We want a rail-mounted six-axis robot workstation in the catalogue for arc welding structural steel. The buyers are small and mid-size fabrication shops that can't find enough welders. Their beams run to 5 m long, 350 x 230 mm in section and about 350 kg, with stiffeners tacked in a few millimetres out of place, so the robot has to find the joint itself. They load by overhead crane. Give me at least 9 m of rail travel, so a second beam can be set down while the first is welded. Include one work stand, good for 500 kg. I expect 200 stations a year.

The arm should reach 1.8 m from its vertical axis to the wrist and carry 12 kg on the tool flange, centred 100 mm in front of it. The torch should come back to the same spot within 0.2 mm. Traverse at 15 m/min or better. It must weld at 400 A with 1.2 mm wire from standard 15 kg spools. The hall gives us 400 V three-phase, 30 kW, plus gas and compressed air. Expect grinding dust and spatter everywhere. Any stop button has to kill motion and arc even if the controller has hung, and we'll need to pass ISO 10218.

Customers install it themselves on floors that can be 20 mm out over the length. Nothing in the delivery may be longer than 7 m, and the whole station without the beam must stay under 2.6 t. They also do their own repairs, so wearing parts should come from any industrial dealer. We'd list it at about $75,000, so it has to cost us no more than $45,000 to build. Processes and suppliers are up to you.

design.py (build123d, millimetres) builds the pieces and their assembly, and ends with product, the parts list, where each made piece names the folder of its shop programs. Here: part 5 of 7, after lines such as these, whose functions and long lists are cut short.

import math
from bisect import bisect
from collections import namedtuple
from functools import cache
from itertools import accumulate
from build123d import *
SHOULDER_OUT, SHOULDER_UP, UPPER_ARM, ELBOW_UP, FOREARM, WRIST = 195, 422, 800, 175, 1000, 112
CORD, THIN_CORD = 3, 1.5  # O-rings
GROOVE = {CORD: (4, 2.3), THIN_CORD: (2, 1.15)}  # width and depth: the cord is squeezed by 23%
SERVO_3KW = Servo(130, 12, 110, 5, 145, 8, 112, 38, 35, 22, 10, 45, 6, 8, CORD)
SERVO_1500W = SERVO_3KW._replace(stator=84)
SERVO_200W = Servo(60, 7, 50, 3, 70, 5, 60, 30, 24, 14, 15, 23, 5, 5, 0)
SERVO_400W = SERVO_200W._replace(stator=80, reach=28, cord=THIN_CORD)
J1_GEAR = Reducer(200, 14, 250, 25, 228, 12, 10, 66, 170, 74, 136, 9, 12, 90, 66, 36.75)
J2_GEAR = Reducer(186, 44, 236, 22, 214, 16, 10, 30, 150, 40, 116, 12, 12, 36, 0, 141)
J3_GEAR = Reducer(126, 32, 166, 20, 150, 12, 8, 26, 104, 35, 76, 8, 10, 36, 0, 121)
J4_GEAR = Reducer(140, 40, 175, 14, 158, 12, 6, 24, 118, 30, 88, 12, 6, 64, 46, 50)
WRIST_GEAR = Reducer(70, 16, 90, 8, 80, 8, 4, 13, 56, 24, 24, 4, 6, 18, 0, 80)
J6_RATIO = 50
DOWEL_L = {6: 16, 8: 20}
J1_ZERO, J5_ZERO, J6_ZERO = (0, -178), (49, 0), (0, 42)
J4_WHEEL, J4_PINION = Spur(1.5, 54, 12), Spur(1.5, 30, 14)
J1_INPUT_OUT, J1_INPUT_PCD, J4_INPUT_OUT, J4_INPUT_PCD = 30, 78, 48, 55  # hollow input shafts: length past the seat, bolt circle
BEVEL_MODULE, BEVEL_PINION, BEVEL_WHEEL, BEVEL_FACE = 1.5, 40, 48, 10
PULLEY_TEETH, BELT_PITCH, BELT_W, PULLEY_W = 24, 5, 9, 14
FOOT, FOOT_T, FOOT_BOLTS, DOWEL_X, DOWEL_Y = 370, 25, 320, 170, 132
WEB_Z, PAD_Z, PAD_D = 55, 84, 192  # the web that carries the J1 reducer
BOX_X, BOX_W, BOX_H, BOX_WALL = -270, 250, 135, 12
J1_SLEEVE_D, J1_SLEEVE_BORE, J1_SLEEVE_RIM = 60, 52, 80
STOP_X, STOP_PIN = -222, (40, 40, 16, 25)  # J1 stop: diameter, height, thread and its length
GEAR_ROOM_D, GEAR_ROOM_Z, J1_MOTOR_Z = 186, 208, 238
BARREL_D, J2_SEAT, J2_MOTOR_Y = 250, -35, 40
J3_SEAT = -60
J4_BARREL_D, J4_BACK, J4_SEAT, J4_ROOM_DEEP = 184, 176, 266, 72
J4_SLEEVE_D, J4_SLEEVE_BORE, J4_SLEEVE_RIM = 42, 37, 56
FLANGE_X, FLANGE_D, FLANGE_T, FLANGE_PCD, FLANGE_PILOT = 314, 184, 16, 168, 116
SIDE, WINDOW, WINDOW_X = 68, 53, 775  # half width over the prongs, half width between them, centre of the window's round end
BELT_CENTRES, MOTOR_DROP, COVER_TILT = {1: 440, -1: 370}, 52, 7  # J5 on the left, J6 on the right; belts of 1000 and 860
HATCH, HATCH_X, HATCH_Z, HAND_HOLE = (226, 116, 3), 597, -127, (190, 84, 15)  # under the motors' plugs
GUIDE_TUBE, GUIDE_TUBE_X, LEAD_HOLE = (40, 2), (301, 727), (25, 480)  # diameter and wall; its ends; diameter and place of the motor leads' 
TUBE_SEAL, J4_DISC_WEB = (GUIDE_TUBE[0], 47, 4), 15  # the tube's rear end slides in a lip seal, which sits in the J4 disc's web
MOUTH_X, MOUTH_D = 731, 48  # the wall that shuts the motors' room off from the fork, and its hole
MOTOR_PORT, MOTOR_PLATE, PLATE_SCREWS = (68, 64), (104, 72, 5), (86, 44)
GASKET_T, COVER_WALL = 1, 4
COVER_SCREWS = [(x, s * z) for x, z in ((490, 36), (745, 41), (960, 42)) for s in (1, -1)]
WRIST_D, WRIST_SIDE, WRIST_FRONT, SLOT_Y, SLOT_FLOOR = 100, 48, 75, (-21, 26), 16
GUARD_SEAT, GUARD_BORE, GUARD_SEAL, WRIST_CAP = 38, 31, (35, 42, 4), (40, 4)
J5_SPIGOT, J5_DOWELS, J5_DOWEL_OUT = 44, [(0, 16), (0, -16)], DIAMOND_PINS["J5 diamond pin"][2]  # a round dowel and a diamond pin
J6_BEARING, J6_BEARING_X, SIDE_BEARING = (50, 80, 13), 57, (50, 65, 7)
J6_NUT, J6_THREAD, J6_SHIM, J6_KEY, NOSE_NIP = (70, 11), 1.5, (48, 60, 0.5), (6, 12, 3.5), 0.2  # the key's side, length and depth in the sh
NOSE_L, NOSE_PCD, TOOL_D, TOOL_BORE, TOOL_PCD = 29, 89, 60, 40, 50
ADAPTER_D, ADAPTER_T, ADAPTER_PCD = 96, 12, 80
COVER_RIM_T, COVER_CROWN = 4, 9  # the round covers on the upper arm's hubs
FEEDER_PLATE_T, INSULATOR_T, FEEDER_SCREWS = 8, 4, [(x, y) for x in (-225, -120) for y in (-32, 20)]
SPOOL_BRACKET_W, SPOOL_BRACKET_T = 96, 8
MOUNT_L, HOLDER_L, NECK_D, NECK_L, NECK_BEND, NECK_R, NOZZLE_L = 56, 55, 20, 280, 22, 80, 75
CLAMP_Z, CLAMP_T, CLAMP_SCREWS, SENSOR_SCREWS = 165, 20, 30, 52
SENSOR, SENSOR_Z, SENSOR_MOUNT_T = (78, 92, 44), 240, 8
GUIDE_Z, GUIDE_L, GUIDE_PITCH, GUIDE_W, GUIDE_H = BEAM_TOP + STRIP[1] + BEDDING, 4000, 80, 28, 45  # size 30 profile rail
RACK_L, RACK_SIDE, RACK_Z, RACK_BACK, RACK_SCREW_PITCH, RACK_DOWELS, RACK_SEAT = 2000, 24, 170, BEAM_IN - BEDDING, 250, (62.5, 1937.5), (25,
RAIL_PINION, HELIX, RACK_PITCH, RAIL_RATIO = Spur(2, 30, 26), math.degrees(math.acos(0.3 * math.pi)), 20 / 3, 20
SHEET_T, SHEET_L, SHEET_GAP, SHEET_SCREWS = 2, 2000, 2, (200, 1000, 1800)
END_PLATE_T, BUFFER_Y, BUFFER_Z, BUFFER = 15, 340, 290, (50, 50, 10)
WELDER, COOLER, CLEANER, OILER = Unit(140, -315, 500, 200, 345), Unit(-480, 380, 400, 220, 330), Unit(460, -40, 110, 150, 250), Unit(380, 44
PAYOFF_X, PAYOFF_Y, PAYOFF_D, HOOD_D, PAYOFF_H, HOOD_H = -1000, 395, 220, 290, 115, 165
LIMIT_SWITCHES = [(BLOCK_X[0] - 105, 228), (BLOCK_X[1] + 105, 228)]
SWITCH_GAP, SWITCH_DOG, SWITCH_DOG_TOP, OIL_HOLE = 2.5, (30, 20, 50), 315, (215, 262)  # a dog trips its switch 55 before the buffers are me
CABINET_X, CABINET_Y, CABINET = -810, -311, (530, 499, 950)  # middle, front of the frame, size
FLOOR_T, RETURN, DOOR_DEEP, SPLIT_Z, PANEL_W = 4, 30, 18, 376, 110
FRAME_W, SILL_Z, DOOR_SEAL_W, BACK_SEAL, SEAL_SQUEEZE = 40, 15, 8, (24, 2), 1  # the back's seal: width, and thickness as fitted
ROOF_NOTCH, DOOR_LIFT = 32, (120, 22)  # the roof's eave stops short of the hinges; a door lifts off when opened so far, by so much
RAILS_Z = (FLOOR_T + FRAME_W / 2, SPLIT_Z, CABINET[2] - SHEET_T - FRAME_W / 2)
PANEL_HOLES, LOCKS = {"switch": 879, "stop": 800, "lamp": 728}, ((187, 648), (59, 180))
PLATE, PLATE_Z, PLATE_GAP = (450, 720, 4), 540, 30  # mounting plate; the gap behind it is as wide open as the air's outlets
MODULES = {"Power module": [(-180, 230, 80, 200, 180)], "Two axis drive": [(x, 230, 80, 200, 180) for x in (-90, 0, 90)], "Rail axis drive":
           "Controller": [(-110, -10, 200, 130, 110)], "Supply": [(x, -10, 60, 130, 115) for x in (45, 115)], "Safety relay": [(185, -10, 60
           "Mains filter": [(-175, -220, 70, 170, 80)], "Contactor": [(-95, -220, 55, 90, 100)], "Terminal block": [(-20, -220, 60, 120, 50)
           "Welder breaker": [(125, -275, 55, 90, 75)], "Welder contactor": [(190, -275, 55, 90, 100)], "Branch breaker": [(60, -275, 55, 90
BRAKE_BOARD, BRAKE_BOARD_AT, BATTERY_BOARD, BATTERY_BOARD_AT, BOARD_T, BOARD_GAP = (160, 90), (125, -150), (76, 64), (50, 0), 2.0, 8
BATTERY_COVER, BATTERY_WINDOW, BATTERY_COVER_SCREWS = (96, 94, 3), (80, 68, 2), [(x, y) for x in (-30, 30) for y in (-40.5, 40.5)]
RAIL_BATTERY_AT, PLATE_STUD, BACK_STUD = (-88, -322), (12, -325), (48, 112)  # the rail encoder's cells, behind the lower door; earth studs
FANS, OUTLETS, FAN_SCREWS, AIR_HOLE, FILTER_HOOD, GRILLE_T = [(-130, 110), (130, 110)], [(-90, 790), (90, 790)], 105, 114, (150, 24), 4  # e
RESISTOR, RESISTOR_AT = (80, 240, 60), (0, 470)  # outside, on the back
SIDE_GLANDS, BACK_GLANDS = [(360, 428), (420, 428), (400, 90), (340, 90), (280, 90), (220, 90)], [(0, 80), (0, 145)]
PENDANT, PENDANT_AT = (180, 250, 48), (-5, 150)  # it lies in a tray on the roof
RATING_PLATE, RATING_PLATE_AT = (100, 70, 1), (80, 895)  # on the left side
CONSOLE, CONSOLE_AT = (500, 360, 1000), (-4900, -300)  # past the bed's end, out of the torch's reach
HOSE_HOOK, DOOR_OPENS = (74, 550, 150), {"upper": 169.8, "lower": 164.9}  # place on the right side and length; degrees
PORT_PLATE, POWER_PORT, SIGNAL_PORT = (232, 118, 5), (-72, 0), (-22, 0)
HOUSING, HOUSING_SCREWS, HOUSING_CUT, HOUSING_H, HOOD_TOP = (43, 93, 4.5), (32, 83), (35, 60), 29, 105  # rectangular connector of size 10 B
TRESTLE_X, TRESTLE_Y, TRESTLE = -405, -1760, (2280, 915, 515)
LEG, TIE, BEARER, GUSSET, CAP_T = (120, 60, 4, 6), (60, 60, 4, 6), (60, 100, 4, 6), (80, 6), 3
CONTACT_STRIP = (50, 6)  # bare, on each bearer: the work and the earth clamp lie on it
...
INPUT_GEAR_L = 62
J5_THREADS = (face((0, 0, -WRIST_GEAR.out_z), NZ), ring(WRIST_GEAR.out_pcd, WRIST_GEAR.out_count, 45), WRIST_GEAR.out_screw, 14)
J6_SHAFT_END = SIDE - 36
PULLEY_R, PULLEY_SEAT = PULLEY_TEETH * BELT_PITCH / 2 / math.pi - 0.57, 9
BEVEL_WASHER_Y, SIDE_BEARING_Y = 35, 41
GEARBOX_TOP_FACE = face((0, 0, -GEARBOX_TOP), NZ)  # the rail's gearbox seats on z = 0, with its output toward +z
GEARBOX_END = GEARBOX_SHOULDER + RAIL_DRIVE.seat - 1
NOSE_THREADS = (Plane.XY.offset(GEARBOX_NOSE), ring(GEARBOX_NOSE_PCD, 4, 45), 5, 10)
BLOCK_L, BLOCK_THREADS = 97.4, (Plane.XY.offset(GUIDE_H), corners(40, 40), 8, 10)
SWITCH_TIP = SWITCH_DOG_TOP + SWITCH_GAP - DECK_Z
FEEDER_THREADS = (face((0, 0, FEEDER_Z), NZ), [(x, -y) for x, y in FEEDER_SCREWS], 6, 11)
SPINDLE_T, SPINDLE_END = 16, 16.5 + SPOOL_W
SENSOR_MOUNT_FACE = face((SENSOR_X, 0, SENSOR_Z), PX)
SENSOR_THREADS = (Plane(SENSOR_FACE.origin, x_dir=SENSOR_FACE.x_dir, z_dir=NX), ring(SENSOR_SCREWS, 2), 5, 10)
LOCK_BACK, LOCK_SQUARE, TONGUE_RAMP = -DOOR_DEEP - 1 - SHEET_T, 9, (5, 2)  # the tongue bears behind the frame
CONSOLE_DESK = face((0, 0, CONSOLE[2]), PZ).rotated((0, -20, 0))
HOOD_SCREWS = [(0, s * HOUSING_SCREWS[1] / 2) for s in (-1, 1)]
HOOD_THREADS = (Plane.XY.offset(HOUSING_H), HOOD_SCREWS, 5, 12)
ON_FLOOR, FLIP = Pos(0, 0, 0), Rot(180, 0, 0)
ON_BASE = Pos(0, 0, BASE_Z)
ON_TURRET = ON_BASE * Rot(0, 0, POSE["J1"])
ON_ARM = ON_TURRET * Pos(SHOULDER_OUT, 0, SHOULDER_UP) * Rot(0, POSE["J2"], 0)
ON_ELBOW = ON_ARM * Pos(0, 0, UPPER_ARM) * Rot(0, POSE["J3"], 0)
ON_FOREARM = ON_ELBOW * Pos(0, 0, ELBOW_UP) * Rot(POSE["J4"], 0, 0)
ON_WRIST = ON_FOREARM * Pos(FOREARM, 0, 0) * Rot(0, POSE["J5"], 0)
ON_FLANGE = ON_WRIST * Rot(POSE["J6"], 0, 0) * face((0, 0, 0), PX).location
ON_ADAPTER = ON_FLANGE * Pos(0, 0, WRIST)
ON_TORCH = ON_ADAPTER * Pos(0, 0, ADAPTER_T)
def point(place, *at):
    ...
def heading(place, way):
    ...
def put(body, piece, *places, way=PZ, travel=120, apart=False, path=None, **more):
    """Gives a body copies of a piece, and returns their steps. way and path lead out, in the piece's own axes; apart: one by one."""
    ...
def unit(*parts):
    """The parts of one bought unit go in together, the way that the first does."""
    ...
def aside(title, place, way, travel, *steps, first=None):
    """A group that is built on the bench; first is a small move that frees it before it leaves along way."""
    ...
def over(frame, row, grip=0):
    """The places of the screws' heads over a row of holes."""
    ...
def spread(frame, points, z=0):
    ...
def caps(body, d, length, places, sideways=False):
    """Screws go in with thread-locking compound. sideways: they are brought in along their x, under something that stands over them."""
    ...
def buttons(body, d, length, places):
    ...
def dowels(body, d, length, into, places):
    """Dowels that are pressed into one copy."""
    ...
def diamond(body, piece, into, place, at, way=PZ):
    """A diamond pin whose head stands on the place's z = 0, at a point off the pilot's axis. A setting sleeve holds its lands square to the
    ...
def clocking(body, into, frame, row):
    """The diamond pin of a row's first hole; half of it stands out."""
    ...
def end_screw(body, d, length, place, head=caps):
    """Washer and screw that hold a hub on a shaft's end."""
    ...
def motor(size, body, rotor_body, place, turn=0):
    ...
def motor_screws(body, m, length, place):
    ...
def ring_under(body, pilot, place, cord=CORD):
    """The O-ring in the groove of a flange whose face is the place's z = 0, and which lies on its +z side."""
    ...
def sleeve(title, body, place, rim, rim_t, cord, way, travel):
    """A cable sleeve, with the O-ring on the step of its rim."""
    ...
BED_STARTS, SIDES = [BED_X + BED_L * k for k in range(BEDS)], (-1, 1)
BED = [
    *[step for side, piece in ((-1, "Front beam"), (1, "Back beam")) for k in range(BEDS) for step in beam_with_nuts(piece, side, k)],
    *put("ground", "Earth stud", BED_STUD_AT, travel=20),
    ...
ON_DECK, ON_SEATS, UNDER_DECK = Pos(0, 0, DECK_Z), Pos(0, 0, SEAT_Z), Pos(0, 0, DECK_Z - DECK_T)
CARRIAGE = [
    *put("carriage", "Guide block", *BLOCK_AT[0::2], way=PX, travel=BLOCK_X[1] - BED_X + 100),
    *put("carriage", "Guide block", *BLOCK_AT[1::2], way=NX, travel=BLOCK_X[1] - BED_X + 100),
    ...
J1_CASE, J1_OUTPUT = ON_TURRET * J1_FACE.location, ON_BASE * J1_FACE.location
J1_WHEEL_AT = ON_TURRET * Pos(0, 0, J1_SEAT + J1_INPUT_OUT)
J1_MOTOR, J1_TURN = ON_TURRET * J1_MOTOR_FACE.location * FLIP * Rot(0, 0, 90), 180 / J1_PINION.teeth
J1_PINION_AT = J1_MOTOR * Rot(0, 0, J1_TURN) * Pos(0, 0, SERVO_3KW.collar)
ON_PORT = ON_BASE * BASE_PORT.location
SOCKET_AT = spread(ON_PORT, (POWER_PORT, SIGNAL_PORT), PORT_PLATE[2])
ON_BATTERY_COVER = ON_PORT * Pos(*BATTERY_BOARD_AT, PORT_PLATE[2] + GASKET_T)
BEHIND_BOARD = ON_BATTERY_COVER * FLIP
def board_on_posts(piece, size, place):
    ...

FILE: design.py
J1 = [
    *aside("arm's foot", ON_BASE, PZ, 120,
           *put("carriage", "Base", ON_BASE),
           *clocking("carriage", "Base-1", ON_BASE, BASE_HOLES[5]),
           *sleeve("J1 sleeve", "carriage", ON_BASE * Pos(0, 0, PAD_Z - 10), J1_SLEEVE_RIM, 6, CORD, PZ, 120),
           *put("carriage", "J1 stop pin", *over(ON_BASE, BASE_HOLES[3]), travel=30),
           *put("carriage", "Lock nut M16", ON_BASE * Pos(STOP_X, 0, BOX_H - BOX_WALL) * FLIP, path=[(0, 0, 18), (-100, 0, 0)]),
           *aside("turret", ON_BASE, PZ, 200,
                  *put("turret", "Turret", ON_TURRET),
                  *clocking("turret", "Turret-1", ON_TURRET, TURRET_HOLES[8]),
                  *clocking("turret", "Turret-1", ON_TURRET, TURRET_HOLES[9]),
                  *put("turret", "J1 seal", ON_TURRET * Pos(0, 0, GEAR_ROOM_Z + 8) * FLIP, travel=90),
                  *aside("J1 gearing", J1_CASE, PZ, 90,
                         *unit(put("turret", "J1 reducer", J1_CASE), put("carriage", "J1 output", J1_OUTPUT), put("J1 input", "J1 input", J1_CASE)),
                         *ring_under("turret", J1_GEAR.pilot, J1_CASE),
                         *put("J1 input", "J1 wheel", J1_WHEEL_AT),
                         *caps("J1 input", 5, 16, over(J1_WHEEL_AT, J1_WHEEL_HOLES[0]))),
                  *caps("turret", 10, 40, over(ON_TURRET, TURRET_HOLES[0], J1_GEAR.flange_t))),
           *caps("carriage", 12, 45, over(ON_BASE, BASE_HOLES[2]))),
    *caps("carriage", 16, 45, spread(ON_BASE, corners(FOOT_BOLTS, FOOT_BOLTS), FOOT_T - 2)),
    *aside("connector plate", ON_PORT, PZ, 80,
           *put("carriage", "Connector plate", ON_PORT),
           *put("carriage", "Power socket", SOCKET_AT[0], travel=30),
           *put("carriage", "Socket", SOCKET_AT[1], travel=30),
           *buttons("carriage", 4, 8, spread(ON_PORT, SOCKET_SCREWS, PORT_PLATE[2] + 3) + spread(ON_PORT, POWER_SOCKET_SCREWS, PORT_PLATE[2] + HOUSING[2]))),
    *buttons("carriage", 5, 12, over(ON_BASE, BASE_HOLES[4], PORT_PLATE[2])),
    *put("carriage", "Battery gasket", ON_BATTERY_COVER * Pos(0, 0, -GASKET_T), travel=30),
    *aside("battery cover", ON_BATTERY_COVER, PZ, 45, *put("carriage", "Battery cover", ON_BATTERY_COVER), *board_on_posts("Battery board", BATTERY_BOARD, BEHIND_BOARD)),
    *buttons("carriage", 4, 8, spread(ON_BATTERY_COVER, BATTERY_COVER_SCREWS, BATTERY_COVER[2])),
    *put("carriage", "Plug", SOCKET_AT[1], travel=30),
    *put("carriage", "Power plug", SOCKET_AT[0], travel=30),
    *caps("carriage", 5, 16, spread(SOCKET_AT[0], HOOD_SCREWS, HOUSING_H + 8)),
    *aside("J1 drive", J1_MOTOR, NZ, 90,
           *motor("3 kW", "turret", "J1 rotor", J1_MOTOR, J1_TURN),
           *ring_under("turret", SERVO_3KW.pilot, J1_MOTOR * FLIP),
           *put("J1 rotor", "J1 pinion", J1_PINION_AT, travel=50),
           *end_screw("J1 rotor", 8, 20, J1_PINION_AT * Pos(0, 0, J1_DRIVE.seat), buttons)),
    *motor_screws("turret", SERVO_3KW, 25, J1_MOTOR),
    *put("turret", "Grease plug", *spread(ON_TURRET * J1_PLUG_FACE.location, J1_PLUGS), *spread(ON_TURRET * J2_MOTOR_FACE.location, J2_PLUGS), travel=20),
    *put("carriage", "Sleeve grommet", ON_BASE * Pos(0, 0, PAD_Z - 10 + J1_SLEEVE_L), travel=20),
    *put("turret", "Harness post", ON_TURRET * POST_FACE.location, travel=20),
]


# ---------------------------------------------------------------- J2 and J3
def cycloidal(axis, g, body, case, next_body, output, length):
    return [*aside(f"{axis} gearing", case, PZ, 80,
                   *unit(put(body, f"{axis} reducer", case), put(next_body, f"{axis} output", output)),
                   *ring_under(body, g.pilot, case)),
            *caps(body, g.screw, length, spread(case, ring(g.pcd, g.count), g.flange_t))]


def direct_drive(axis, size, m, body, place):
    gear = place * Pos(0, 0, m.collar)
    return [*aside(f"{axis} drive", place, NZ, 110,
                   *motor(size, body, f"{axis} rotor", place),
                   *ring_under(body, m.pilot, place * FLIP),
                   *put(f"{axis} rotor", f"{axis} input gear", gear, travel=50),
                   *caps(f"{axis} rotor", m.end_screw, 45, [gear * Pos(0, 0, INPUT_GEAR_L)])),
            *motor_screws(body, m, 25, place)]


J2_MOTOR, J3_MOTOR = ON_TURRET * J2_MOTOR_FACE.location * FLIP, ON_ELBOW * J3_MOTOR_FACE.location * FLIP * Rot(0, 0, -90)
J2 = [
    *cycloidal("J2", J2_GEAR, "turret", ON_TURRET * J2_FACE.location, "upper arm", ON_ARM * face((0, J2_SEAT, 0), NY).location, 40),
    *direct_drive("J2", "3 kW", SERVO_3KW, "turret", J2_MOTOR),
    *aside("upper arm with its dowels", ON_ARM, NY, 60,
           *put("upper arm", "Upper arm", ON_ARM),
           *[step for row in UPPER_ARM_HOLES[6:8] for step in clocking("upper arm", "Upper arm-1", ON_ARM, row)]),
    *caps("upper arm", 12, 45, over(ON_ARM, UPPER_ARM_HOLES[0])),
    *put("upper arm", "Shoulder cover", ON_ARM * UPPER_ARM_HOLES[1].plane.location, travel=30),
    *buttons("upper arm", 5, 12, over(ON_ARM, UPPER_ARM_HOLES[1], COVER_RIM_T)),
]
ARM_CLIP_AT = over(ON_ARM, UPPER_ARM_HOLES[4])[:3]
J3 = [
    *aside("elbow", ON_ELBOW, PY, 60,
           *put("elbow", "Elbow", ON_ELBOW),
           *[step for row in ELBOW_HOLES[8:10] for step in clocking("elbow", "Elbow-1", ON_ELBOW, row)],
           *cycloidal("J3", J3_GEAR, "elbow", ON_ELBOW * J3_FACE.location, "upper arm", ON_ARM * face((0, J3_SEAT, UPPER_ARM), NY).location, 35)),
    *caps("upper arm", 10, 35, over(ON_ARM, UPPER_ARM_HOLES[2])),
    *put("upper arm", "Elbow cover", ON_ARM * UPPER_ARM_HOLES[3].plane.location, travel=30),
    *buttons("upper arm", 5, 12, over(ON_ARM, UPPER_ARM_HOLES[3], COVER_RIM_T)),
    *direct_drive("J3", "1500 W", SERVO_1500W, "elbow", J3_MOTOR),
    *put("elbow", "Grease plug", *spread(ON_ELBOW * J3_PLUG_FACE.location, J3_PLUGS), travel=20),
    *put("upper arm", "Twin clip", *ARM_CLIP_AT, travel=30),
    *buttons("upper arm", 6, 10, [place * Pos(0, 0, 2) for place in ARM_CLIP_AT]),
    *put("elbow", "Harness clip", ON_ELBOW * ELBOW_CLIP.location, travel=30),
    *buttons("elbow", 6, 10, over(ON_ELBOW, ELBOW_HOLES[5], 2)),
]

# ---------------------------------------------------------------- J4
J4_CASE, J4_OUTPUT = ON_ELBOW * J4_FACE.location, ON_FOREARM * face((J4_SEAT, 0, 0), PX).location
J4_WHEEL_AT, J4_DISC_AT = J4_CASE * Pos(0, 0, -J4_INPUT_OUT) * FLIP, J4_OUTPUT * Pos(0, 0, J4_GEAR.out_z)
J4_MOTOR, J4_TURN = ON_ELBOW * J4_MOTOR_FACE.location * FLIP * Rot(0, 0, -90), 180 / J4_PINION.teeth + 90
LEAD_CLIP_AT = ON_FOREARM * FORE_CLIP.location * Rot(0, 0, 90)
J4_PINION_AT = J4_MOTOR * Rot(0, 0, J4_TURN) * Pos(0, 0, SERVO_400W.collar)
J4 = [
    *aside("J4 gearing", J4_CASE, PZ, 100,
           *unit(put("elbow", "J4 reducer", J4_CASE), put("forearm", "J4 output", J4_OUTPUT), put("J4 input", "J4 input", J4_CASE)),
           *ring_under("elbow", J4_GEAR.pilot, J4_CASE),
           *put("J4 input", "J4 wheel", J4_WHEEL_AT),
           *caps("J4 input", 4, 14, over(J4_WHEEL_AT, J4_WHEEL_HOLES[0]))),
    *caps("elbow", 6, 25, over(ON_ELBOW, ELBOW_HOLES[2], J4_GEAR.flange_t)),
    *put("elbow", "J4 seal", ON_ELBOW * J4_REAR.location * FLIP, way=NZ, travel=20),
    *put("elbow", "Grease plug", *over(ON_ELBOW, ELBOW_HOLES[7]), travel=20),
    *sleeve("J4 sleeve", "forearm", J4_DISC_AT * Pos(0, 0, 3) * FLIP, J4_SLEEVE_RIM, 3, THIN_CORD, NZ, 140),
    *put("forearm", "J4 disc", J4_DISC_AT, travel=30),  # both its faces get flange sealant, and so do the flanges of the wrist's reducers
    *diamond("forearm", "Diamond pin 6x16", "J4 disc-1", J4_DISC_AT * FLIP, facing(output_dowel(J4_GEAR))[0], way=NZ),  # head first, through the web
    *clocking("forearm", "J4 disc-1", J4_DISC_AT, J4_DISC_HOLES[3]),
    *caps("forearm", 6, 25, over(J4_DISC_AT, J4_DISC_HOLES[0])),
    *put("forearm", "Tube seal", J4_DISC_AT * Pos(0, 0, J4_DISC_WEB) * FLIP, way=NZ, travel=20),
    *aside("J4 drive", J4_MOTOR, NZ, 60,
           *motor("400 W", "elbow", "J4 rotor", J4_MOTOR, J4_TURN),
           *ring_under("elbow", SERVO_400W.pilot, J4_MOTOR * FLIP, THIN_CORD),
           *put("J4 rotor", "J4 pinion", J4_PINION_AT, travel=30),
           *end_screw("J4 rotor", 5, 20, J4_PINION_AT * Pos(0, 0, J4_DRIVE.seat))),
    *motor_screws("elbow", SERVO_400W, 16, J4_MOTOR),
    *put("forearm", "Forearm", ON_FOREARM, way=PX, travel=30),
    *put("forearm", "Cap screw M8x30", *over(J4_DISC_AT, J4_DISC_HOLES[1], FLANGE_T), travel=FOREARM - 200),  # straight along the casting
    *put("forearm", "Guide tube", ON_FOREARM, path=[(MOUTH_X - GUIDE_TUBE_X[0] + 10, 0, 0), (0, 0, 100)]),
    *put("forearm", "Mouth bush", ON_FOREARM * MOUTH_FACE.location, path=[(0, 0, 30), (0, 110, 0)]),
    *put("forearm", "Lead clip", LEAD_CLIP_AT, travel=30),
    *buttons("forearm", 6, 10, [LEAD_CLIP_AT * Pos(0, 0, 2)]),
]

# ---------------------------------------------------------------- J5 and J6
WRIST_CASE = {side: ON_FOREARM * side_face(side, FOREARM).location for side in SIDES}
MOTOR_PLATE_AT = {side: ON_FOREARM * motor_face(side).location for side in SIDES}
WRIST_MOTOR = {side: MOTOR_PLATE_AT[side] * Rot(0, 0, 90 - 90 * side) for side in SIDES}  # the encoder's socket faces the hand hole, the power socket away from the other motor
ON_HATCH = ON_FOREARM * HATCH_FACE.location
BEVEL_AT = ON_WRIST * side_face(-1, y=0).location * Rot(0, 0, 180 / BEVEL_PINION)
ON_NOSE, ON_GUARD = ON_WRIST * WRIST_FACE.offset(NOSE_NIP).location, ON_WRIST * face((SLOT_FLOOR, 0, 0), PX).location
J5_SCREWS_AT, M6_WASHER = spread(ON_WRIST * side_face(1, y=SLOT_Y[1]).location * FLIP, WRIST_HOLES[1].points), (6.4, 12, 1.6)


def pulley_on(body, place):
    hub = place * Pos(0, 0, SERVO_200W.collar)
    return [*put(body, "Pulley", hub, travel=30), *end_screw(body, 5, 12, hub * Pos(0, 0, PULLEY_SEAT), buttons)]


def belt_drive(axis, side):
    """Motor, pulleys, belt and cover on one side of the forearm."""
    place, rim = MOTOR_PLATE_AT[side], ON_FOREARM * cover_face(side).offset(GASKET_T).location
    slope = Rot(0, 0, -side * math.degrees(math.asin(MOTOR_DROP / BELT_CENTRES[side])))
    input_pulley, *its_screw = pulley_on(f"{axis} input", WRIST_CASE[side])
    return [*caps("forearm", 4, 16, spread(WRIST_CASE[side], ring(WRIST_GEAR.pcd, WRIST_GEAR.count, 22.5), WRIST_GEAR.flange_t)),
            *aside(f"{axis} drive", place, PZ, 140,
                   *put("forearm", "Motor plate", place),
                   *motor("200 W", "forearm", f"{axis} rotor", WRIST_MOTOR[side], 90 * side - 90),
                   *motor_screws("forearm", SERVO_200W, 12, place),
                   *pulley_on(f"{axis} rotor", place),
                   input_pulley,  # it lies in the endless belt, and goes on its shaft with it while the plate is slid in
                   *put("forearm", f"{axis} belt", place * slope * Pos(0, 0, SERVO_200W.collar), in_place="wound")),
            *its_screw,
            *buttons("forearm", 5, 12, spread(place, corners(*PLATE_SCREWS), MOTOR_PLATE[2])),
            *put("forearm", "Cover gasket", rim, travel=50),
            *put("forearm", "Belt cover", rim, travel=50),
            *caps("forearm", 5, 12, spread(rim, COVER_SCREWS, COVER_BOSS_H))]


WRIST_STEPS = [
    *put("forearm", "Zero plug", ON_FOREARM * spot(side_face(1, FOREARM, WINDOW), *J5_ZERO).location * FLIP, travel=20),
    *aside("wrist housing", ON_WRIST, PX, 140,
           *put("wrist", "Wrist", ON_WRIST),
           *put("wrist", "Gear guard", ON_GUARD, travel=70),
           *dowels("wrist", 8, DOWEL_L[8], "Wrist-1", over(ON_WRIST, WRIST_HOLES[2], J5_DOWEL_OUT - DOWEL_L[8])[:1]),
           *diamond("wrist", "J5 diamond pin", "Wrist-1", ON_WRIST * J5_FACE.location, J5_DOWELS[1]),
           *put("wrist", "Grease plug", *[ON_WRIST * plane.location for plane in WRIST_PLUG_FACES], travel=20)),
    *unit(put("forearm", "J5 reducer", WRIST_CASE[1], travel=40), put("wrist", "J5 output", ON_WRIST * side_face(1).location), put("J5 input", "J5 wave generator", WRIST_CASE[1])),
    *put("wrist", "Washer M6", *J5_SCREWS_AT, travel=100),
    *caps("wrist", 6, 30, [place * Pos(0, 0, M6_WASHER[2]) for place in J5_SCREWS_AT]),
    *put("wrist", "Sealing cap", ON_WRIST * SIDE_FLOOR.offset(-WRIST_CAP[1]).location, travel=60),
    *aside("flange", ON_FLANGE, PZ, 70,
           *put("flange", "Tool flange", ON_FLANGE),
           *diamond("flange", "Flange dowel", "Tool flange-1", ON_ADAPTER, TOOL_DOWEL[0]),  # pressed in while the bare flange stands on the anvil
           *unit(put("flange", "J6 inner ring", ON_FLANGE * Pos(0, 0, J6_BEARING_X), way=NZ, travel=60), put("wrist", "J6 outer ring", ON_FLANGE * Pos(0, 0, J6_BEARING_X))),
           *put("flange", "Bearing nut", ON_FLANGE * Pos(0, 0, J6_NUT_X), way=NZ, travel=40),
           *put("flange", "Bevel shim", ON_FLANGE * Pos(0, 0, J6_NUT_X - J6_SHIM[2]), way=NZ, travel=30),
           *put("flange", "Parallel key", ON_FLANGE * TOOL_KEYWAY.plane.offset(-TOOL_KEYWAY.depth).location, travel=20),
           *put("flange", "Bevel wheel", ON_FLANGE, way=NZ, travel=50),
           *put("flange", "Guard seal", ON_FLANGE * Pos(0, 0, BEVEL_SEAT_X + GUARD_SEAL[2]) * FLIP, travel=20)),
    *aside("nose", ON_NOSE, PZ, 60,
           *put("wrist", "Wrist nose", ON_NOSE),
           *put("wrist", "O-ring 77x1.5", ON_NOSE * Pos(0, 0, GROOVE[THIN_CORD][0] / 2 - NOSE_SPIGOT), way=NZ, travel=20),
           *put("wrist", "J6 seal", ON_NOSE * Pos(0, 0, NOSE_L) * FLIP, way=NZ, travel=20)),
    *caps("wrist", 4, 30, over(ON_NOSE, NOSE_HOLES[0])),
    *aside("J6 gearing", WRIST_CASE[-1], PZ, 60,
           *unit(put("forearm", "J6 reducer", WRIST_CASE[-1]), put("J6 pinion", "J6 output", BEVEL_AT * Pos(0, 0, SIDE)), put("J6 input", "J6 wave generator", WRIST_CASE[-1])),
           *aside("J6 pinion", BEVEL_AT, NZ, 40,
                  *put("J6 pinion", "Bevel pinion", BEVEL_AT),
                  *unit(put("J6 pinion", "Side inner ring", BEVEL_AT * Pos(0, 0, SIDE_BEARING_Y), travel=20), put("wrist", "Side outer ring", BEVEL_AT * Pos(0, 0, SIDE_BEARING_Y)))),
           *end_screw("J6 pinion", 5, 12, BEVEL_AT * Pos(0, 0, BEVEL_WASHER_Y) * FLIP, buttons)),
    *belt_drive("J5", 1),
    *belt_drive("J6", -1),
    # The motors go in unplugged. They are plugged, and their leads get their grommet, through the hand hole.
    *put("forearm", "Lead grommet", ON_FOREARM, path=[(0, 0, -75), (45, 0, 0), (0, 0, -60)]),
    *put("forearm", "Hatch gasket", ON_HATCH, travel=30),
    *put("forearm", "Forearm hatch", ON_HATCH * Pos(0, 0, GASKET_T), travel=30),
    *buttons("forearm", 4, 12, over(ON_FOREARM, HATCH_HOLES, GASKET_T + HATCH[2])),
]

# ---------------------------------------------------------------- Welding gear on the arm
ON_CLAMP, ON_SPINDLE, ON_FEEDER_PAD = ON_TORCH * Pos(0, 0, CLAMP_Z), ON_TURRET * SPINDLE_FACE.location, ON_ELBOW * FEEDER_FACE.location
ON_SPOOL = ON_SPINDLE * Pos(0, 0, SPINDLE_T)
SENSOR_SCREWS_AT, M5_WASHER = spread(ON_TORCH * SENSOR_THREADS[0].location, SENSOR_THREADS[1], SENSOR_MOUNT_T), (5.3, 10, 1)
OUT_OF_WORK = [heading(ON_TORCH.inverse(), move) for move in ((250, 0, 0), (0, -100, 400))]
WELDING_GEAR = [
    *put("flange", "Torch adapter", ON_ADAPTER, travel=30),
    *caps("flange", 4, 16, over(ON_ADAPTER, ADAPTER_HOLES[0])),
    *unit(*[put("flange", piece, ON_TORCH, path=[(0, 0, 4), *OUT_OF_WORK]) for piece in ("Torch mount", "Torch holder", "Torch neck", "Gas nozzle")]),
    *put("flange", "Cap screw M5x30", *[ON_TORCH * Rot(0, 0, 45 + 90 * k) * Pos(ADAPTER_PCD / 2, 0, 20) for k in range(4)], path=[(0, 0, MOUNT_L + 12), (120, 0, 0)]),
    *aside("seam tracker", ON_CLAMP, PX, 40,
           *put("flange", "Sensor mount", ON_TORCH * SENSOR_MOUNT_FACE.location),
           *put("flange", "Laser sensor", ON_TORCH, way=PX, travel=20),
           *put("flange", "Washer M5", *SENSOR_SCREWS_AT, travel=20),
           *caps("flange", 5, 16, [place * Pos(0, 0, M5_WASHER[2]) for place in SENSOR_SCREWS_AT]),
           *put("flange", "Sensor clamp", ON_CLAMP, way=NX, travel=20),
           *caps("flange", 5, 30, spread(ON_CLAMP * face((1, 0, CLAMP_T / 2), NX).location, SENSOR_CLAMP_HOLES[1].points))),
    *put("flange", "Clamp cap", ON_CLAMP, way=NX, travel=30),
    *caps("flange", 5, 30, over(ON_CLAMP, CLAMP_CAP_HOLES[0])),
    *put("elbow", "Feeder plate", ON_FEEDER_PAD, travel=40),
    *caps("elbow", 8, 20, over(ON_ELBOW, ELBOW_HOLES[4], FEEDER_PLATE_T)),
    *put("elbow", "Feeder insulator", ON_FEEDER_PAD * Pos(0, 0, FEEDER_PLATE_T), travel=40),
    *unit(*[put("elbow", piece, ON_ELBOW) for piece in ("Feeder frame", "Feeder hood", "Feeder window", "Feed rolls")]),
    *put("elbow", "Insulating bush", *[place * FLIP for place in spread(ON_FEEDER_PAD, FEEDER_SCREWS)], travel=15),
    *caps("elbow", 6, 25, [place * FLIP for place in spread(ON_FEEDER_PAD, FEEDER_SCREWS, -3)]),
    *put("turret", "Spool bracket", ON_TURRET, travel=30),
    *caps("turret", 8, 20, over(ON_TURRET, TURRET_HOLES[2], SPOOL_BRACKET_T)),
    *put("turret", "Spool spindle", ON_SPINDLE, travel=30),
    *caps("turret", 6, 16, over(ON_TURRET, SPOOL_BRACKET_HOLES[0], SPINDLE_T - 7)),
    *unit(put("spool", "Spool", ON_SPOOL, travel=130), put("spool", "Welding wire", ON_SPOOL)),
    *put("turret", "Spool nut", ON_SPINDLE * Pos(0, 0, SPINDLE_END), travel=30),
]

# ---------------------------------------------------------------- Cabinet
ON_CABINET = ON_DECK * Pos(CABINET_X, CABINET_Y, 0)
ON_CABINET_FLOOR = ON_CABINET * Pos(0, CABINET[1] / 2, 0)
SIDE_AT = {side: ON_CABINET * Pos(side * CABINET[0] / 2, 0, 0) for side in SIDES}
ON_FRONT = SIDE_AT[-1] * Plane.XZ.location  # x from the left edge, y up, z out of the frame
ON_PANEL, ON_DOORS = ON_FRONT * Pos(0, 0, DOOR_DEEP), ON_FRONT * Pos(0, 0, DOOR_DEEP + 1)
ON_BACK = ON_CABINET * Plane.XZ.offset(-CABINET[1] - BACK_SEAL[1] - SHEET_T).location  # z inward
ON_PLATE = ON_BACK * Pos(0, PLATE_Z, SHEET_T + PLATE_GAP)
ON_MODULES = ON_PLATE * Pos(0, 0, PLATE[2])
ON_BRAKE_BOARD, ON_RAIL_BATTERY, PLATE_STUD_AT = spread(ON_MODULES, (BRAKE_BOARD_AT, RAIL_BATTERY_AT, PLATE_STUD))
BACK_STUD_AT = ON_BACK * Pos(*BACK_STUD, SHEET_T)
PANEL_AT = {name: ON_PANEL * Pos(PANEL_W / 2 + 2, z, 0) for name, z in PANEL_HOLES.items()}
LOCK_AT = dict(zip(DOOR_OPENS, spread(ON_DOORS, LOCKS)))
DOOR_STUD_AT = {door: ON_DOORS * Pos(DOOR_RIGHT - 50, z, -SHEET_T) * FLIP for door, z in zip(DOOR_OPENS, DOOR_STUD_Z)}
HOSE_HOOK_AT = SIDE_AT[1] * Plane.YZ.location * Pos(*HOSE_HOOK[:2], 0)
HINGE_AT = [SIDE_AT[-1] * Pos(DOOR_RIGHT + HINGE_D / 2, -HINGE_D / 2 - 2, z) for z in HINGES_Z]
GLAND_AT = [SIDE_AT[1] * Plane.YZ.location * Pos(y, z, 0) for y, z in SIDE_GLANDS] + [place * FLIP for place in spread(ON_BACK, BACK_GLANDS)]
ON_ROOF = ON_CABINET * Pos(*PENDANT_AT, CABINET[2])

ON_PENDANT, ON_RESISTOR = ON_ROOF * Pos(0, 0, SHEET_T), ON_BACK * Pos(*RESISTOR_AT, 0) * FLIP
ON_CONSOLE = Pos(*CONSOLE_AT, 0)
EARTH_STUD_AT = ON_CABINET_FLOOR * Pos(-90, 90, FLOOR_T)
BEHIND_SHEET = Pos(0, 0, -SHEET_T) * FLIP


def door_lock(door, place):
    return [*unit(put(f"{door} door", "Door lock", place, travel=30), put(f"{door} lock", "Lock handle", place)),
            *put(f"{door} door", "Panel nut", place * BEHIND_SHEET, travel=30),
            *put(f"{door} lock", "Lock tongue", place * Pos(0, 0, LOCK_BACK) * FLIP, travel=20),
            *buttons(f"{door} lock", 6, 10, [place * Pos(0, 0, LOCK_BACK - 3) * FLIP])]


def hung_door(name, hinges):
    """Stud and hinge eyes are welded on, the door is coated, and then its seal is stuck in. It is dropped on its pins while it stands open."""
    body, (angle, lift) = f"{name} door", DOOR_LIFT
    steps = [*put(body, body.capitalize(), ON_DOORS), *put(body, "Earth stud", DOOR_STUD_AT[name], travel=30), *put(body, "Hinge eye half", *hinges, way=PX, travel=30),
             *put(body, f"{body.capitalize()} seal", ON_DOORS, way=NZ, travel=30)]
    return [{"group": body, "steps": steps}, {"put": [f"@{body}"], "turn": {"at": point(hinges[0], 0, 0, 0), "axis": list(PZ), "angle": angle}, "path": [[0, 0, lift], [0, -40, 0]]}]


CABINET_STEPS = [
    # The shell is welded and coated on the bench, and set on the deck whole.
    *aside("cabinet's shell", ON_DECK, PZ, 120,
           *put("carriage", "Cabinet floor", ON_CABINET_FLOOR),
           *put("carriage", "Earth stud", EARTH_STUD_AT, travel=20),
           *put("carriage", "Left side", SIDE_AT[-1]),
           *put("carriage", "Right side", SIDE_AT[1]),
           *put("carriage", "Weld nut M5", *spread(ON_BACK, BACK_SCREWS, 2 * SHEET_T + BACK_SEAL[1]), travel=20),
           *put("carriage", "Cabinet rail", *spread(ON_FRONT, [(CABINET[0] / 2, z) for z in RAILS_Z], -SHEET_T), travel=20),
           *put("carriage", "Cabinet rail", *spread(ON_FRONT, [(CABINET[0] / 2, z) for z in RAILS_Z[::2]], -CABINET[1]), way=NZ, travel=20),
           *put("carriage", "Cabinet mullion", ON_FRONT * Pos(PANEL_W + 10, sum(RAILS_Z[1:]) / 2, -SHEET_T), travel=20),
           *put("carriage", "Cabinet roof", ON_CABINET * Pos(0, (CABINET[1] - DOOR_DEEP - 1) / 2, CABINET[2] - SHEET_T)),
           *put("carriage", "Switch panel", ON_PANEL, travel=30),
           *put("carriage", "Hose hook", HOSE_HOOK_AT, travel=30),
           *put("carriage", "Pendant tray", ON_ROOF * FLIP, way=NZ, travel=30),
           *put("carriage", "Hinge pin half", *HINGE_AT, way=NY, travel=30)),  # set in the jig that places the doors' eyes too
    *put("carriage", "Cap screw M8x20", *spread(ON_CABINET_FLOOR, CABINET_FEET, FLOOR_T), path=[(0, 0, 80), (0, CABINET[1] + 40, 0)]),  # through the open back
    *hung_door("lower", HINGE_AT[:2]),
    *hung_door("upper", HINGE_AT[2:]),
    *put("carriage", "Rating plate", SIDE_AT[-1] * face((0, *RATING_PLATE_AT), NX).location, travel=20),
    *put("carriage", "Main switch", PANEL_AT["switch"], travel=70),
    *put("carriage", "Stop button", PANEL_AT["stop"], travel=70),
    *put("carriage", "Power lamp", PANEL_AT["lamp"], travel=70),
    *put("carriage", "Panel nut", *[place * BEHIND_SHEET for place in PANEL_AT.values()], travel=70),
    *[step for door, place in LOCK_AT.items() for step in door_lock(door, place)],
    *put("carriage", "Mains gland", GLAND_AT[0], travel=20),
    *put("carriage", "Mains gland nut", GLAND_AT[0] * BEHIND_SHEET, travel=20),
    *put("carriage", "Cable gland", *GLAND_AT[1:-2], travel=20),
    *put("carriage", "Gland nut", *[place * BEHIND_SHEET for place in GLAND_AT[1:-2]], travel=20),
    *aside("cabinet's back", ON_BACK, (0, 0.2, -1), 185,
           *put("carriage", "Cabinet back", ON_BACK),
           *put("carriage", "Earth stud", BACK_STUD_AT, travel=30),
           *put("carriage", "Clinch nut M4", *spread(ON_BACK, BACK_NUTS, SHEET_T), travel=20),
           # The back is coated here, with stud and nuts masked.
           *put("carriage", "Back seal", ON_BACK * Pos(0, 0, SHEET_T), travel=20),
           *put("carriage", "Mains gland", *GLAND_AT[-2:], travel=20),
           *put("carriage", "Mains gland nut", *[place * BEHIND_SHEET for place in GLAND_AT[-2:]], travel=20),
           *put("carriage", "Fan", *spread(ON_BACK, FANS, SHEET_T), travel=30),
           *[step for place in spread(ON_BACK, FANS + OUTLETS) for step in unit(put("carriage", "Filter hood", place * FLIP, travel=30), put("carriage", "Filter mat", place * FLIP), put("carriage", "Filter grille", place * FLIP))],
           *caps("carriage", 4, 16, [place * FLIP for place in spread(ON_BACK, FAN_HOLES + OUTLET_HOLES, -4)]),
           *put("carriage", "Braking resistor", ON_RESISTOR, travel=30),
           *buttons("carriage", 4, 12, spread(ON_RESISTOR, RESISTOR_TABS, 2)),
           *put("carriage", "Plate post", *spread(ON_PLATE, PLATE_POSTS, -PLATE_GAP), travel=30),
           *buttons("carriage", 6, 8, [place * FLIP for place in spread(ON_PLATE, PLATE_POSTS, -PLATE_GAP - SHEET_T)]),
           *aside("mounting plate with its stud", ON_PLATE, PZ, 30, *put("carriage", "Mounting plate", ON_PLATE), *put("carriage", "Earth stud", PLATE_STUD_AT, travel=30)),
           *buttons("carriage", 6, 10, spread(ON_PLATE, PLATE_POSTS, PLATE[2])),
           *[step for piece, rows in MODULES.items() for step in put("carriage", piece, *[ON_MODULES * Pos(x, y, 0) for x, y, *size in rows], travel=200)],
           *buttons("carriage", 4, 8, spread(ON_MODULES, MODULE_SCREWS, 2)),
           *board_on_posts("Brake board", BRAKE_BOARD, ON_BRAKE_BOARD),
           *board_on_posts("Battery board", BATTERY_BOARD, ON_RAIL_BATTERY), first=(0, 0, -60)),
    *buttons("carriage", 5, 12, [place * FLIP for place in spread(ON_BACK, BACK_SCREWS)]),
    *unit(put("carriage", "Pendant", ON_PENDANT, travel=40), put("carriage", "Pendant stop", ON_PENDANT * Pos(PENDANT[0] / 2 - 35, 32 - PENDANT[1] / 2, PENDANT[2]))),
    *unit(put("ground", "Console", ON_CONSOLE), put("ground", "Console stop", ON_CONSOLE * spot(CONSOLE_DESK, -125, -180).location)),
]

# ---------------------------------------------------------------- Units on the deck
UNIT_AT = {u: ON_DECK * Pos(u.x, u.y, 0) for u in (WELDER, COOLER, CLEANER, OILER)}
ON_PAYOFF = ON_DECK * Pos(PAYOFF_X, PAYOFF_Y, 0)
DECK_UNITS = [
    *put("carriage", "Limit switch", *spread(ON_DECK, LIMIT_SWITCHES), travel=40),
    *put("carriage", "Switch nut", *spread(ON_DECK, LIMIT_SWITCHES), *[place * FLIP for place in spread(UNDER_DECK, LIMIT_SWITCHES)], travel=45),
    *put("carriage", "Deck grommet", ON_DECK * Pos(*OIL_HOLE, 0), travel=30),
    *unit(put("carriage", "Welder", UNIT_AT[WELDER], way=NY, travel=250), put("carriage", "Welder front", UNIT_AT[WELDER])),
    *put("carriage", "Water cooler", UNIT_AT[COOLER]),
    *put("carriage", "Torch cleaner", UNIT_AT[CLEANER]),
    *put("carriage", "Oil pump", UNIT_AT[OILER]),
    *[step for u, place in UNIT_AT.items() for step in caps("carriage", 8, 20, [place * Pos(x, y, 5) * Rot(0, 0, 180 * (x < 0)) for x, y in unit_feet(u)], sideways=u is WELDER)],
    *put("carriage", "Pay-off drum", ON_PAYOFF),
    *buttons("carriage", 8, 20, spread(ON_PAYOFF, PAYOFF_SCREWS, 5)),
    *put("carriage", "Pay-off hood", ON_PAYOFF * Pos(0, 0, PAYOFF_H)),
]

# ---------------------------------------------------------------- Trestle and work
ON_TRESTLE, ON_WORK = Pos(TRESTLE_X, TRESTLE_Y, 0), Pos(WORK_X, WORK_Y, TRESTLE[2])
LEG_X = [LEG[0] / 2 + (TIE_L + LEG[0]) * k for k in range(3)]
LEG_Y = (LEG[1] / 2, TRESTLE[1] - LEG[1] / 2)
TIE_Z, BEARER_TOP = 100, TRESTLE[2] - CONTACT_STRIP[1]
EARTH_CLAMP_AT = ON_TRESTLE * Pos(LEG_X[0], 150, TRESTLE[2])
TRESTLE_STEPS = [
    *put("ground", "Trestle cap", *[ON_TRESTLE * Pos(x, y, 0) * Rot(0, 0, 90) for x in LEG_X for y in LEG_Y]),  # soles
    *put("ground", "Trestle leg", *[ON_TRESTLE * Pos(x, y, CAP_T) for x in LEG_X for y in LEG_Y]),
    *put("ground", "Trestle tie", *[ON_TRESTLE * Pos(x + LEG[0] / 2, y, TIE_Z) for x in LEG_X[:2] for y in LEG_Y], travel=400),
    *put("ground", "Trestle beam", *[ON_TRESTLE * Pos(CAP_T, y, TRESTLE[2] - LEG[0] / 2) for y in LEG_Y]),
    *put("ground", "Trestle cap", *[ON_TRESTLE * face((x, y, TRESTLE[2] - LEG[0] / 2), way).location for x, way in ((CAP_T, NX), (TRESTLE[0] - CAP_T, PX)) for y in LEG_Y]),
    *put("ground", "Trestle bearer", *[ON_TRESTLE * Pos(x, LEG[1], BEARER_TOP - BEARER[1] / 2) for x in LEG_X]),
    *put("ground", "Contact strip", *[ON_TRESTLE * Pos(x, LEG[1], BEARER_TOP + CONTACT_STRIP[1] / 2) for x in LEG_X]),
    *put("ground", "Trestle gusset", *[ON_TRESTLE * Plane((x - s * GUSSET[1] / 2, y + s * LEG[1] / 2, BEARER_TOP - BEARER[1]), x_dir=(0, s, 0), z_dir=(s, 0, 0)).location
                                       for x in LEG_X for s, y in zip((1, -1), LEG_Y)], way=(1, -1, 0), travel=60),
    *put("ground", "Earth clamp", EARTH_CLAMP_AT),
    *put("ground", "Work beam", ON_WORK),
]
ORDER = [*BED, *TRESTLE_STEPS, *CARRIAGE, *J1, *J2, *J3, *J4, *WRIST_STEPS, *WELDING_GEAR, *CABINET_STEPS, *DECK_UNITS]


# ================================================================ The list of pieces
IRON, CAST_ALU, ALU, STEEL, SHEET = "ductile iron", "aluminium A356", "aluminium 6061-T6", "mild steel S235", "steel DC01"
GEAR_STEEL, SHAFT_STEEL, HDPE = "alloy steel 42CrMo4", "steel C45", "HDPE"
WHITE, BLACK, YELLOW, GREY, RAW = "#eeeeea paint", "#17181a paint", "#ecd21c paint", "#98a2aa paint", "#51474c paint"
MADE = {
    (STEEL, BLACK): ["Front beam", "Back beam", "Cross member", "Foot plate", "Guide strip", "Rack seat", "Tray arm", "Fish plate", "Nut plate", "Beam end", "End plate", "Switch dog", "Glide ledge", "Chain arm", "Spool bracket", "Feeder plate"],
    (STEEL, WHITE): ["Deck", "Rear wing", "Front wing", "Riser foot", "Riser tube", "Riser top", "Cabinet floor"],
    (STEEL, GREY): ["Trestle leg", "Trestle tie", "Trestle beam", "Trestle cap", "Trestle bearer", "Trestle gusset"],
    (STEEL, "steel"): ["Contact strip"],
    (STEEL, "zinc steel"): ["Connector", "Deck strap", "Drive plate", "Draw block", "Motor plate", "Connector plate", "Battery cover"],
    (SHEET, YELLOW): ["Guide cover", "Rack guard"],
    (SHEET, BLACK): ["Chain tray", "Chain trough"],
    (HDPE, "black plastic"): ["Glide bar", "Guide tube"],
    (SHEET, WHITE): ["Left side", "Right side", "Cabinet rail", "Cabinet mullion", "Cabinet roof", "Cabinet back", "Pendant tray"],
    (SHEET, "#c9cbcb paint"): ["Upper door", "Lower door"],
    (SHEET, "#55595c paint"): ["Switch panel"],
    (SHEET, "zinc steel"): ["Mounting plate"],
    (IRON, BLACK): ["Base"],
    (IRON, WHITE): ["Turret", "Upper arm"],
    (CAST_ALU, WHITE): ["Elbow", "Forearm", "Belt cover", "Wrist"],
    (ALU, WHITE): ["Shoulder cover", "Elbow cover", "J4 disc", "Wrist nose", "Forearm hatch"],
    (ALU, "#c8b88a paint"): ["Sensor mount"],
    (ALU, "black anodised aluminium"): ["Torch adapter", "Sensor clamp", "Clamp cap"],
    (GEAR_STEEL, "blackened steel"): ["J1 wheel", "J1 pinion", "J4 wheel", "J4 pinion"],
    (SHAFT_STEEL, "steel"): ["J1 sleeve", "J4 sleeve", "Tool flange", "Gear guard"],
    ("PA12", "black plastic"): ["Pinion guard"],
    ("rubber NBR", "black rubber"): ["Cover gasket", "Hatch gasket", "Battery gasket"],
    ("phenolic laminate", "#6b3f1d plastic"): ["Feeder insulator"],
    ("FR4", "green plastic"): ["Brake board", "Battery board"],
}


def bought(name, finish, grams, material="steel", **more):
    return {"bought": name, "finish": finish, "material": material, "grams": grams, **more}


def servo_parts(size, m, rating, grams):
    name = f"AC servo motor {size} {m.frame} frame {rating} with 24 V brake and absolute encoder"
    return {f"Stator {size}": bought(name, BLACK, grams[0]), f"Rotor {size}": bought(name, "steel", grams[1], threads=listed(Plane.XY.offset(m.reach), [(0, 0)], m.end_screw, 2.6 * m.end_screw)),
            f"Brake {size}": bought(name, BLACK, grams[2]), f"Encoder {size}": bought(name, "black plastic", grams[3], "PA6")}


def reducer_parts(axis, g, name, grams, input_name, input_rows=()):
    return {f"{axis} reducer": bought(name, WHITE, grams[0]), f"{axis} output": bought(name, "steel", grams[1], threads=listed(*output_threads(g))),
            f"{axis} {input_name}": bought(name, "steel", grams[2], threads=listed(*input_rows) if input_rows else [])}


def wrist_parts(axis, name, output_rows):
    return {f"{axis} reducer": bought(name, "blackened steel", 520), f"{axis} output": bought(name, "steel", 330, threads=listed(*output_rows)),
            f"{axis} wave generator": bought(name, "steel", 150, threads=listed(Plane.XY.offset(SERVO_200W.reach), [(0, 0)], 5, 13))}


def stud(d, top, length, pitch=None):
    return listed(Plane.XY.offset(top), [(0, 0)], d, length, True, pitch)


def nut_thread(d, h, pitch):
    return listed(Plane.XY.offset(h), [(0, 0)], d, h, pitch=pitch)


GEARBOX, TORCH, FEEDER = f"planetary gearbox {RAIL_RATIO}:1 size 115", "water-cooled robot torch 500 A with rotary union and collision mount, two break contacts", "MIG feeder for robots 24 V 100 W"
TRACKER, POWER_SOURCE, SPOOL = "line laser seam tracker 24 V 10 W", "MIG/MAG inverter power source 400 V 500 A with coolant interlock", "spool of welding wire 1.2 mm"
BEVELS, HINGE, LOCK = f"ground bevel gear module {BEVEL_MODULE}", "weld-on lift-off hinge 12 x 60", "quarter-turn lock 22 with handle, detent and stops"
MODULE_NAMES = {"Power module": ("rectifier module 400 V 15 kW with braking chopper", 3500), "Two axis drive": ("two-axis servo drive 400 V 2 x 15 A, 30 A peak, with safe torque off", 3200),
                "Rail axis drive": ("servo drive 400 V 15 A with safe torque off", 2600), "Controller": ("robot controller 24 V 60 W with 32 I/O", 1800),
                "Supply": ("power supply 400 V to 24 V 10 A", 1100), "Safety relay": ("safety relay 24 V with six two-channel inputs and eight contact paths of 6 A", 450),
                "Mains filter": ("mains filter 400 V 32 A with circuit breaker", 1200), "Contactor": ("contactor 400 V 32 A with 24 V coil", 550),
                "Terminal block": ("terminal block 63 A with earth bar", 300), "Welder breaker": ("three-pole circuit breaker 400 V 40 A", 380),
                "Welder contactor": ("contactor 400 V 40 A with 24 V coil", 700), "Branch breaker": ("three-pole circuit breaker 400 V 6 A", 360)}
RESIN, AIR_FILTER = "steel-filled epoxy casting resin for guideways", "filter hood 150 x 150 with snap-on grille and G4 mat, IP54"
TEACH_BOX = "teach pendant 24 V with stop button and three-position enabling switch"
DESK = "operator's console 24 V with screen, stop button, start, reset, mode key and terminals for the hall's guard"
BOUGHT = {
    **servo_parts("3 kW", SERVO_3KW, "400 V 14.3 N m, 2000 rpm rated, 4000 top", (7500, 2800, 2200, 500)),
    **servo_parts("1500 W", SERVO_1500W, "400 V 7.2 N m, 2000 rpm rated, 4000 top", (5600, 2000, 2200, 500)),
    **servo_parts("400 W", SERVO_400W, "400 V 1.27 N m, 3000 rpm rated, 5000 top", (1000, 300, 450, 100)),
    **servo_parts("200 W", SERVO_200W, "400 V 0.64 N m, 3000 rpm rated, 5000 top", (750, 220, 450, 100)),
    **reducer_parts("J1", J1_GEAR, f"hollow cycloidal reducer size 100 ratio {J1_GEAR.ratio}", (9000, 8500, 2000), "input", input_threads(J1_INPUT_OUT, J1_INPUT_PCD, 5)),
    **reducer_parts("J2", J2_GEAR, f"cycloidal reducer size 125 ratio {J2_GEAR.ratio}", (7400, 9400, 350), "input gear"),
    **reducer_parts("J3", J3_GEAR, f"cycloidal reducer size 42 ratio {J3_GEAR.ratio}", (2900, 3500, 350), "input gear"),
    **reducer_parts("J4", J4_GEAR, f"hollow strain wave reducer size 40 ratio {J4_GEAR.ratio}", (2200, 2600, 700), "input", input_threads(J4_INPUT_OUT, J4_INPUT_PCD, 4)),
    **wrist_parts("J5", f"strain wave reducer size 20 ratio {WRIST_GEAR.ratio}", J5_THREADS),
    **wrist_parts("J6", f"strain wave reducer size 20 ratio {J6_RATIO}", (face((0, 0, -J6_SHAFT_END), NZ), [(0, 0)], 5, 13)),
    "Rail gearbox": bought(GEARBOX, GREY, 6200, threads=listed(GEARBOX_TOP_FACE, ring(SERVO_1500W.pcd, 4, 45), 8, 16) + listed(*NOSE_THREADS)),
    "Gearbox output": bought(GEARBOX, "steel", 2400, threads=listed(Plane.XY.offset(GEARBOX_END), [(0, 0)], 12, 28)),
    "Gearbox input": bought(GEARBOX, "steel", 500),
    "Guide rail": bought(f"profile rail size 30 x {GUIDE_L}", "steel", 17900),
    "Guide bedding": bought(RESIN, "#3a3d40 plastic", 2950, "resin"),
    "Rack bedding": bought(RESIN, "#3a3d40 plastic", 3100, "resin"),
    "Guide block": bought("ball guide block size 30", "steel", 880, threads=listed(*BLOCK_THREADS)),
    "Rack": bought(f"hardened helical rack module 2, 24 x 24 x {RACK_L}", "blackened steel", 8200),
    "Rail pinion": bought(f"hardened helical pinion module 2 for racks, {RAIL_PINION.teeth} teeth, with hub, bored {RAIL_DRIVE.bore} and keyed", "blackened steel", 580),
    **{f"Chain {part} run": bought("drag chain 60 x 135, pitch 80, radius 90, with shelves, dividers and strain relief at both ends", "black plastic", grams, "PA6-GF30") for part, grams in (("fixed", 9000), ("moving", 3400))},
    "Edge guard": bought("rubber edge guard, 720 long", "black rubber", 30, "rubber"),
    "Return busbar": bought("insulated busbar 600 A with five M10 studs", "black plastic", 520, "PA6-GF30"),
    "Mouth bush": bought("rubber end bush for 40 conduit", "black rubber", 20, "rubber"),
    "Lead grommet": bought("slit rubber grommet for a hole of 25 in a wall of 2, for four leads of 5", "black rubber", 4, "rubber"),
    "Zero plug": bought("rubber sealing plug with head, for a hole of 4", "black rubber", 0.2, "rubber NBR"),
    "Thick washer": bought("hardened thick washer 13 x 30 x 6, DIN 7349", "zinc steel", 27),
    "Levelling foot": bought("levelling foot M20, 80 across, with anchor lug", "zinc steel", 620, threads=stud(20, 100, 84)),
    "Rail buffer": bought("rubber buffer 50 x 50 M10", "black rubber", 140, "rubber", threads=stud(BUFFER[2], 0, END_PLATE_T)),
    "J1 stop pin": bought("steel stop pin 40 x 40 M16 with urethane sleeve", "black rubber", 290, threads=stud(STOP_PIN[2], 0, STOP_PIN[3])),
    "Limit switch": bought("inductive limit switch M12 24 V, 4 mm range, break contact", "steel", 40, "brass", threads=stud(12, 22, 22 - SWITCH_TIP, 1)),
    "Switch nut": bought("thin nut M12 x 1", "steel", 4, "brass", threads=nut_thread(12, 4, 1)),
    "Grease plug": bought("screw plug M10 with seal", "zinc steel", 7, threads=stud(10, 0, 8)),
    "J1 seal": bought("shaft seal 60 x 80 x 8", "black rubber", 22, "rubber NBR"),
    "J4 seal": bought("shaft seal 42 x 55 x 7", "black rubber", 11, "rubber NBR"),
    "Tube seal": bought("shaft seal 40 x 47 x 4", "black rubber", 3, "rubber NBR"),
    "J6 seal": bought("shaft seal 60 x 72 x 8", "black rubber", 14, "rubber NBR"),
    "Guard seal": bought("shaft seal 35 x 42 x 4", "black rubber", 3, "rubber NBR"),
    "Sealing cap": bought("sealing cap 40 x 4", "black rubber", 7, "rubber NBR"),
    "Bearing nut": bought("self-locking bearing nut KM10, M50 x 1.5", "blackened steel", 140, threads=nut_thread(J6_BEARING[0], J6_NUT[1], J6_THREAD)),
    "Bevel shim": bought("shim ring 48 x 60 x 0.5, DIN 988", "steel", 4),
    "Parallel key": bought("parallel key 6 x 6 x 12, DIN 6885 A", "steel", 4),
    **{f"J6 {part} ring": bought("crossed roller bearing 50 x 80 x 13", "steel", grams) for part, grams in (("inner", 120), ("outer", 150))},
    **{f"Side {part} ring": bought("sealed thin section ball bearing 6810-2RS, 50 x 65 x 7", "steel", grams) for part, grams in (("inner", 24), ("outer", 28))},
    "Bevel pinion": bought(f"{BEVELS}, {BEVEL_PINION} teeth", "steel", 320),
    "Bevel wheel": bought(f"{BEVELS}, {BEVEL_WHEEL} teeth", "steel", 210),
    "Pulley": bought(f"timing pulley HTD 5M, {PULLEY_TEETH} teeth, keyed", "aluminium", 35, "aluminium"),
    "J5 belt": bought("timing belt HTD 1000-5M-9", "black rubber", 35, "rubber"),
    "J6 belt": bought("timing belt HTD 860-5M-9", "black rubber", 30, "rubber"),
    "Power socket": bought("rectangular socket 10 B, 20 x 16 A 500 V and earth, with a 12 x 10 A brake module", "#7d8388 paint", 260, "aluminium", threads=listed(*HOOD_THREADS)),
    "Power plug": bought("rectangular plug 10 B in a screw-locked hood, 20 x 16 A 500 V and earth, with a 12 x 10 A brake module", "#7d8388 paint", 320, "aluminium"),
    "Socket": bought("keyed circular signal socket 32, 37 poles, flange 44", "aluminium", 70, "aluminium", threads=stud(32, 18, 12, 1.5)),
    "Plug": bought("keyed circular signal plug 32, 37 poles, with ring nut", "#3b4238 paint", 110, "aluminium", threads=listed(face((0, 0, 6), NZ), [(0, 0)], 32, 12, pitch=1.5)),
    "Harness clip": bought("rubber-lined P-clip 22", "black rubber", 18),
    "Twin clip": bought("rubber-lined twin clip 22 and 38", "black rubber", 45),
    "Lead clip": bought("rubber-lined P-clip 10", "black rubber", 10),
    "Harness post": bought("harness clamp 22 on a post M8", "black anodised aluminium", 65, "aluminium", threads=stud(8, 0, 12)),
    "Hose hook": bought("weld-on hose hook 150", WHITE, 480),
    "Sleeve grommet": bought("rubber grommet 52 x 47", "black rubber", 8, "rubber"),
    "Deck grommet": bought("rubber grommet 30 x 24", "black rubber", 10, "rubber"),
    "Insulating bush": bought("insulating bush M6 x 8", "#6b3f1d plastic", 1, "bakelite"),
    "Torch mount": bought(TORCH, "#b9bcbd paint", 900, "aluminium"),
    "Torch holder": bought(TORCH, "black plastic", 350, "PA6"),
    "Torch neck": bought(TORCH, "black plastic", 450, "brass"),
    "Gas nozzle": bought(TORCH, "copper", 110, "copper"),
    "Laser sensor": bought(TRACKER, "#1d3f73 paint", 520, "aluminium", threads=listed(*SENSOR_THREADS)),
    "Feeder frame": bought(FEEDER, "black plastic", 4300, "aluminium", threads=listed(*FEEDER_THREADS)),
    "Feeder hood": bought(FEEDER, "#d8341c plastic", 900, "ABS"),
    "Feeder window": bought(FEEDER, "clear", 150, "PC"),
    "Feed rolls": bought(FEEDER, "aluminium", 900),
    "Spool spindle": bought("spool spindle 50 with friction brake and conduit arm", BLACK, 950, "aluminium", threads=stud(40, SPINDLE_END + 16, 16, 3)),
    "Spool nut": bought("spool nut M40 x 3", "black plastic", 50, "PA6", threads=nut_thread(40, 16, 3)),
    "Spool": bought(SPOOL, "black plastic", 700, "PS"),
    "Welding wire": bought(SPOOL, "copper", 15000),
    "Welder": bought(POWER_SOURCE, "#f2621a paint", 36000),
    "Welder front": bought(POWER_SOURCE, "black plastic", 1500, "ABS"),
    "Water cooler": bought("torch water cooler 400 V 300 W with two-contact flow switch", WHITE, 19000),
    "Torch cleaner": bought("pneumatic torch cleaner and wire cutter 24 V 6 bar", GREY, 9000),
    "Oil pump": bought("lubrication pump 24 V 2 l", GREY, 3000),
    "Pay-off drum": bought("wire pay-off drum", "white plastic", 1100, "HDPE"),
    "Pay-off hood": bought("pay-off hood", "white plastic", 800, "HDPE"),
    "Earth clamp": bought("work clamp 500 A with switchable magnet", "#d9dde0 paint", 1400, "neodymium magnet"),
    "Work beam": bought("H-beam 350 x 230 x 10 with stiffeners", RAW, 343000, prop=True),
    **{piece: bought(name, "#3c4046 plastic", grams, "PC-ABS") for piece, (name, grams) in MODULE_NAMES.items()},
    "Main switch": bought("rotary main switch 400 V 63 A", "#2a2a2a plastic", 220, "PA6", threads=stud(22, 0, 14, 1.5)),
    "Stop button": bought("emergency stop button 22, two break contacts", "#e0501a plastic", 70, "PA6", threads=stud(22, 0, 14, 1.5)),
    "Power lamp": bought("pilot lamp 22, 24 V", "#35e08a plastic", 25, "PC", threads=stud(22, 0, 14, 1.5)),
    "Door lock": bought(LOCK, "#8d9194 paint", 90, "zinc", threads=stud(22, 0, 14, 1.5)),
    "Lock handle": bought(LOCK, "#8d9194 paint", 70, "zinc", threads=listed(face((0, 0, LOCK_BACK - 2.8), NZ), [(0, 0)], 6, 12)),
    "Lock tongue": bought("cam lock tongue 55", "zinc steel", 30),
    "Panel nut": bought("panel nut M22 x 1.5", "zinc steel", 12, threads=nut_thread(22, 6, 1.5)),
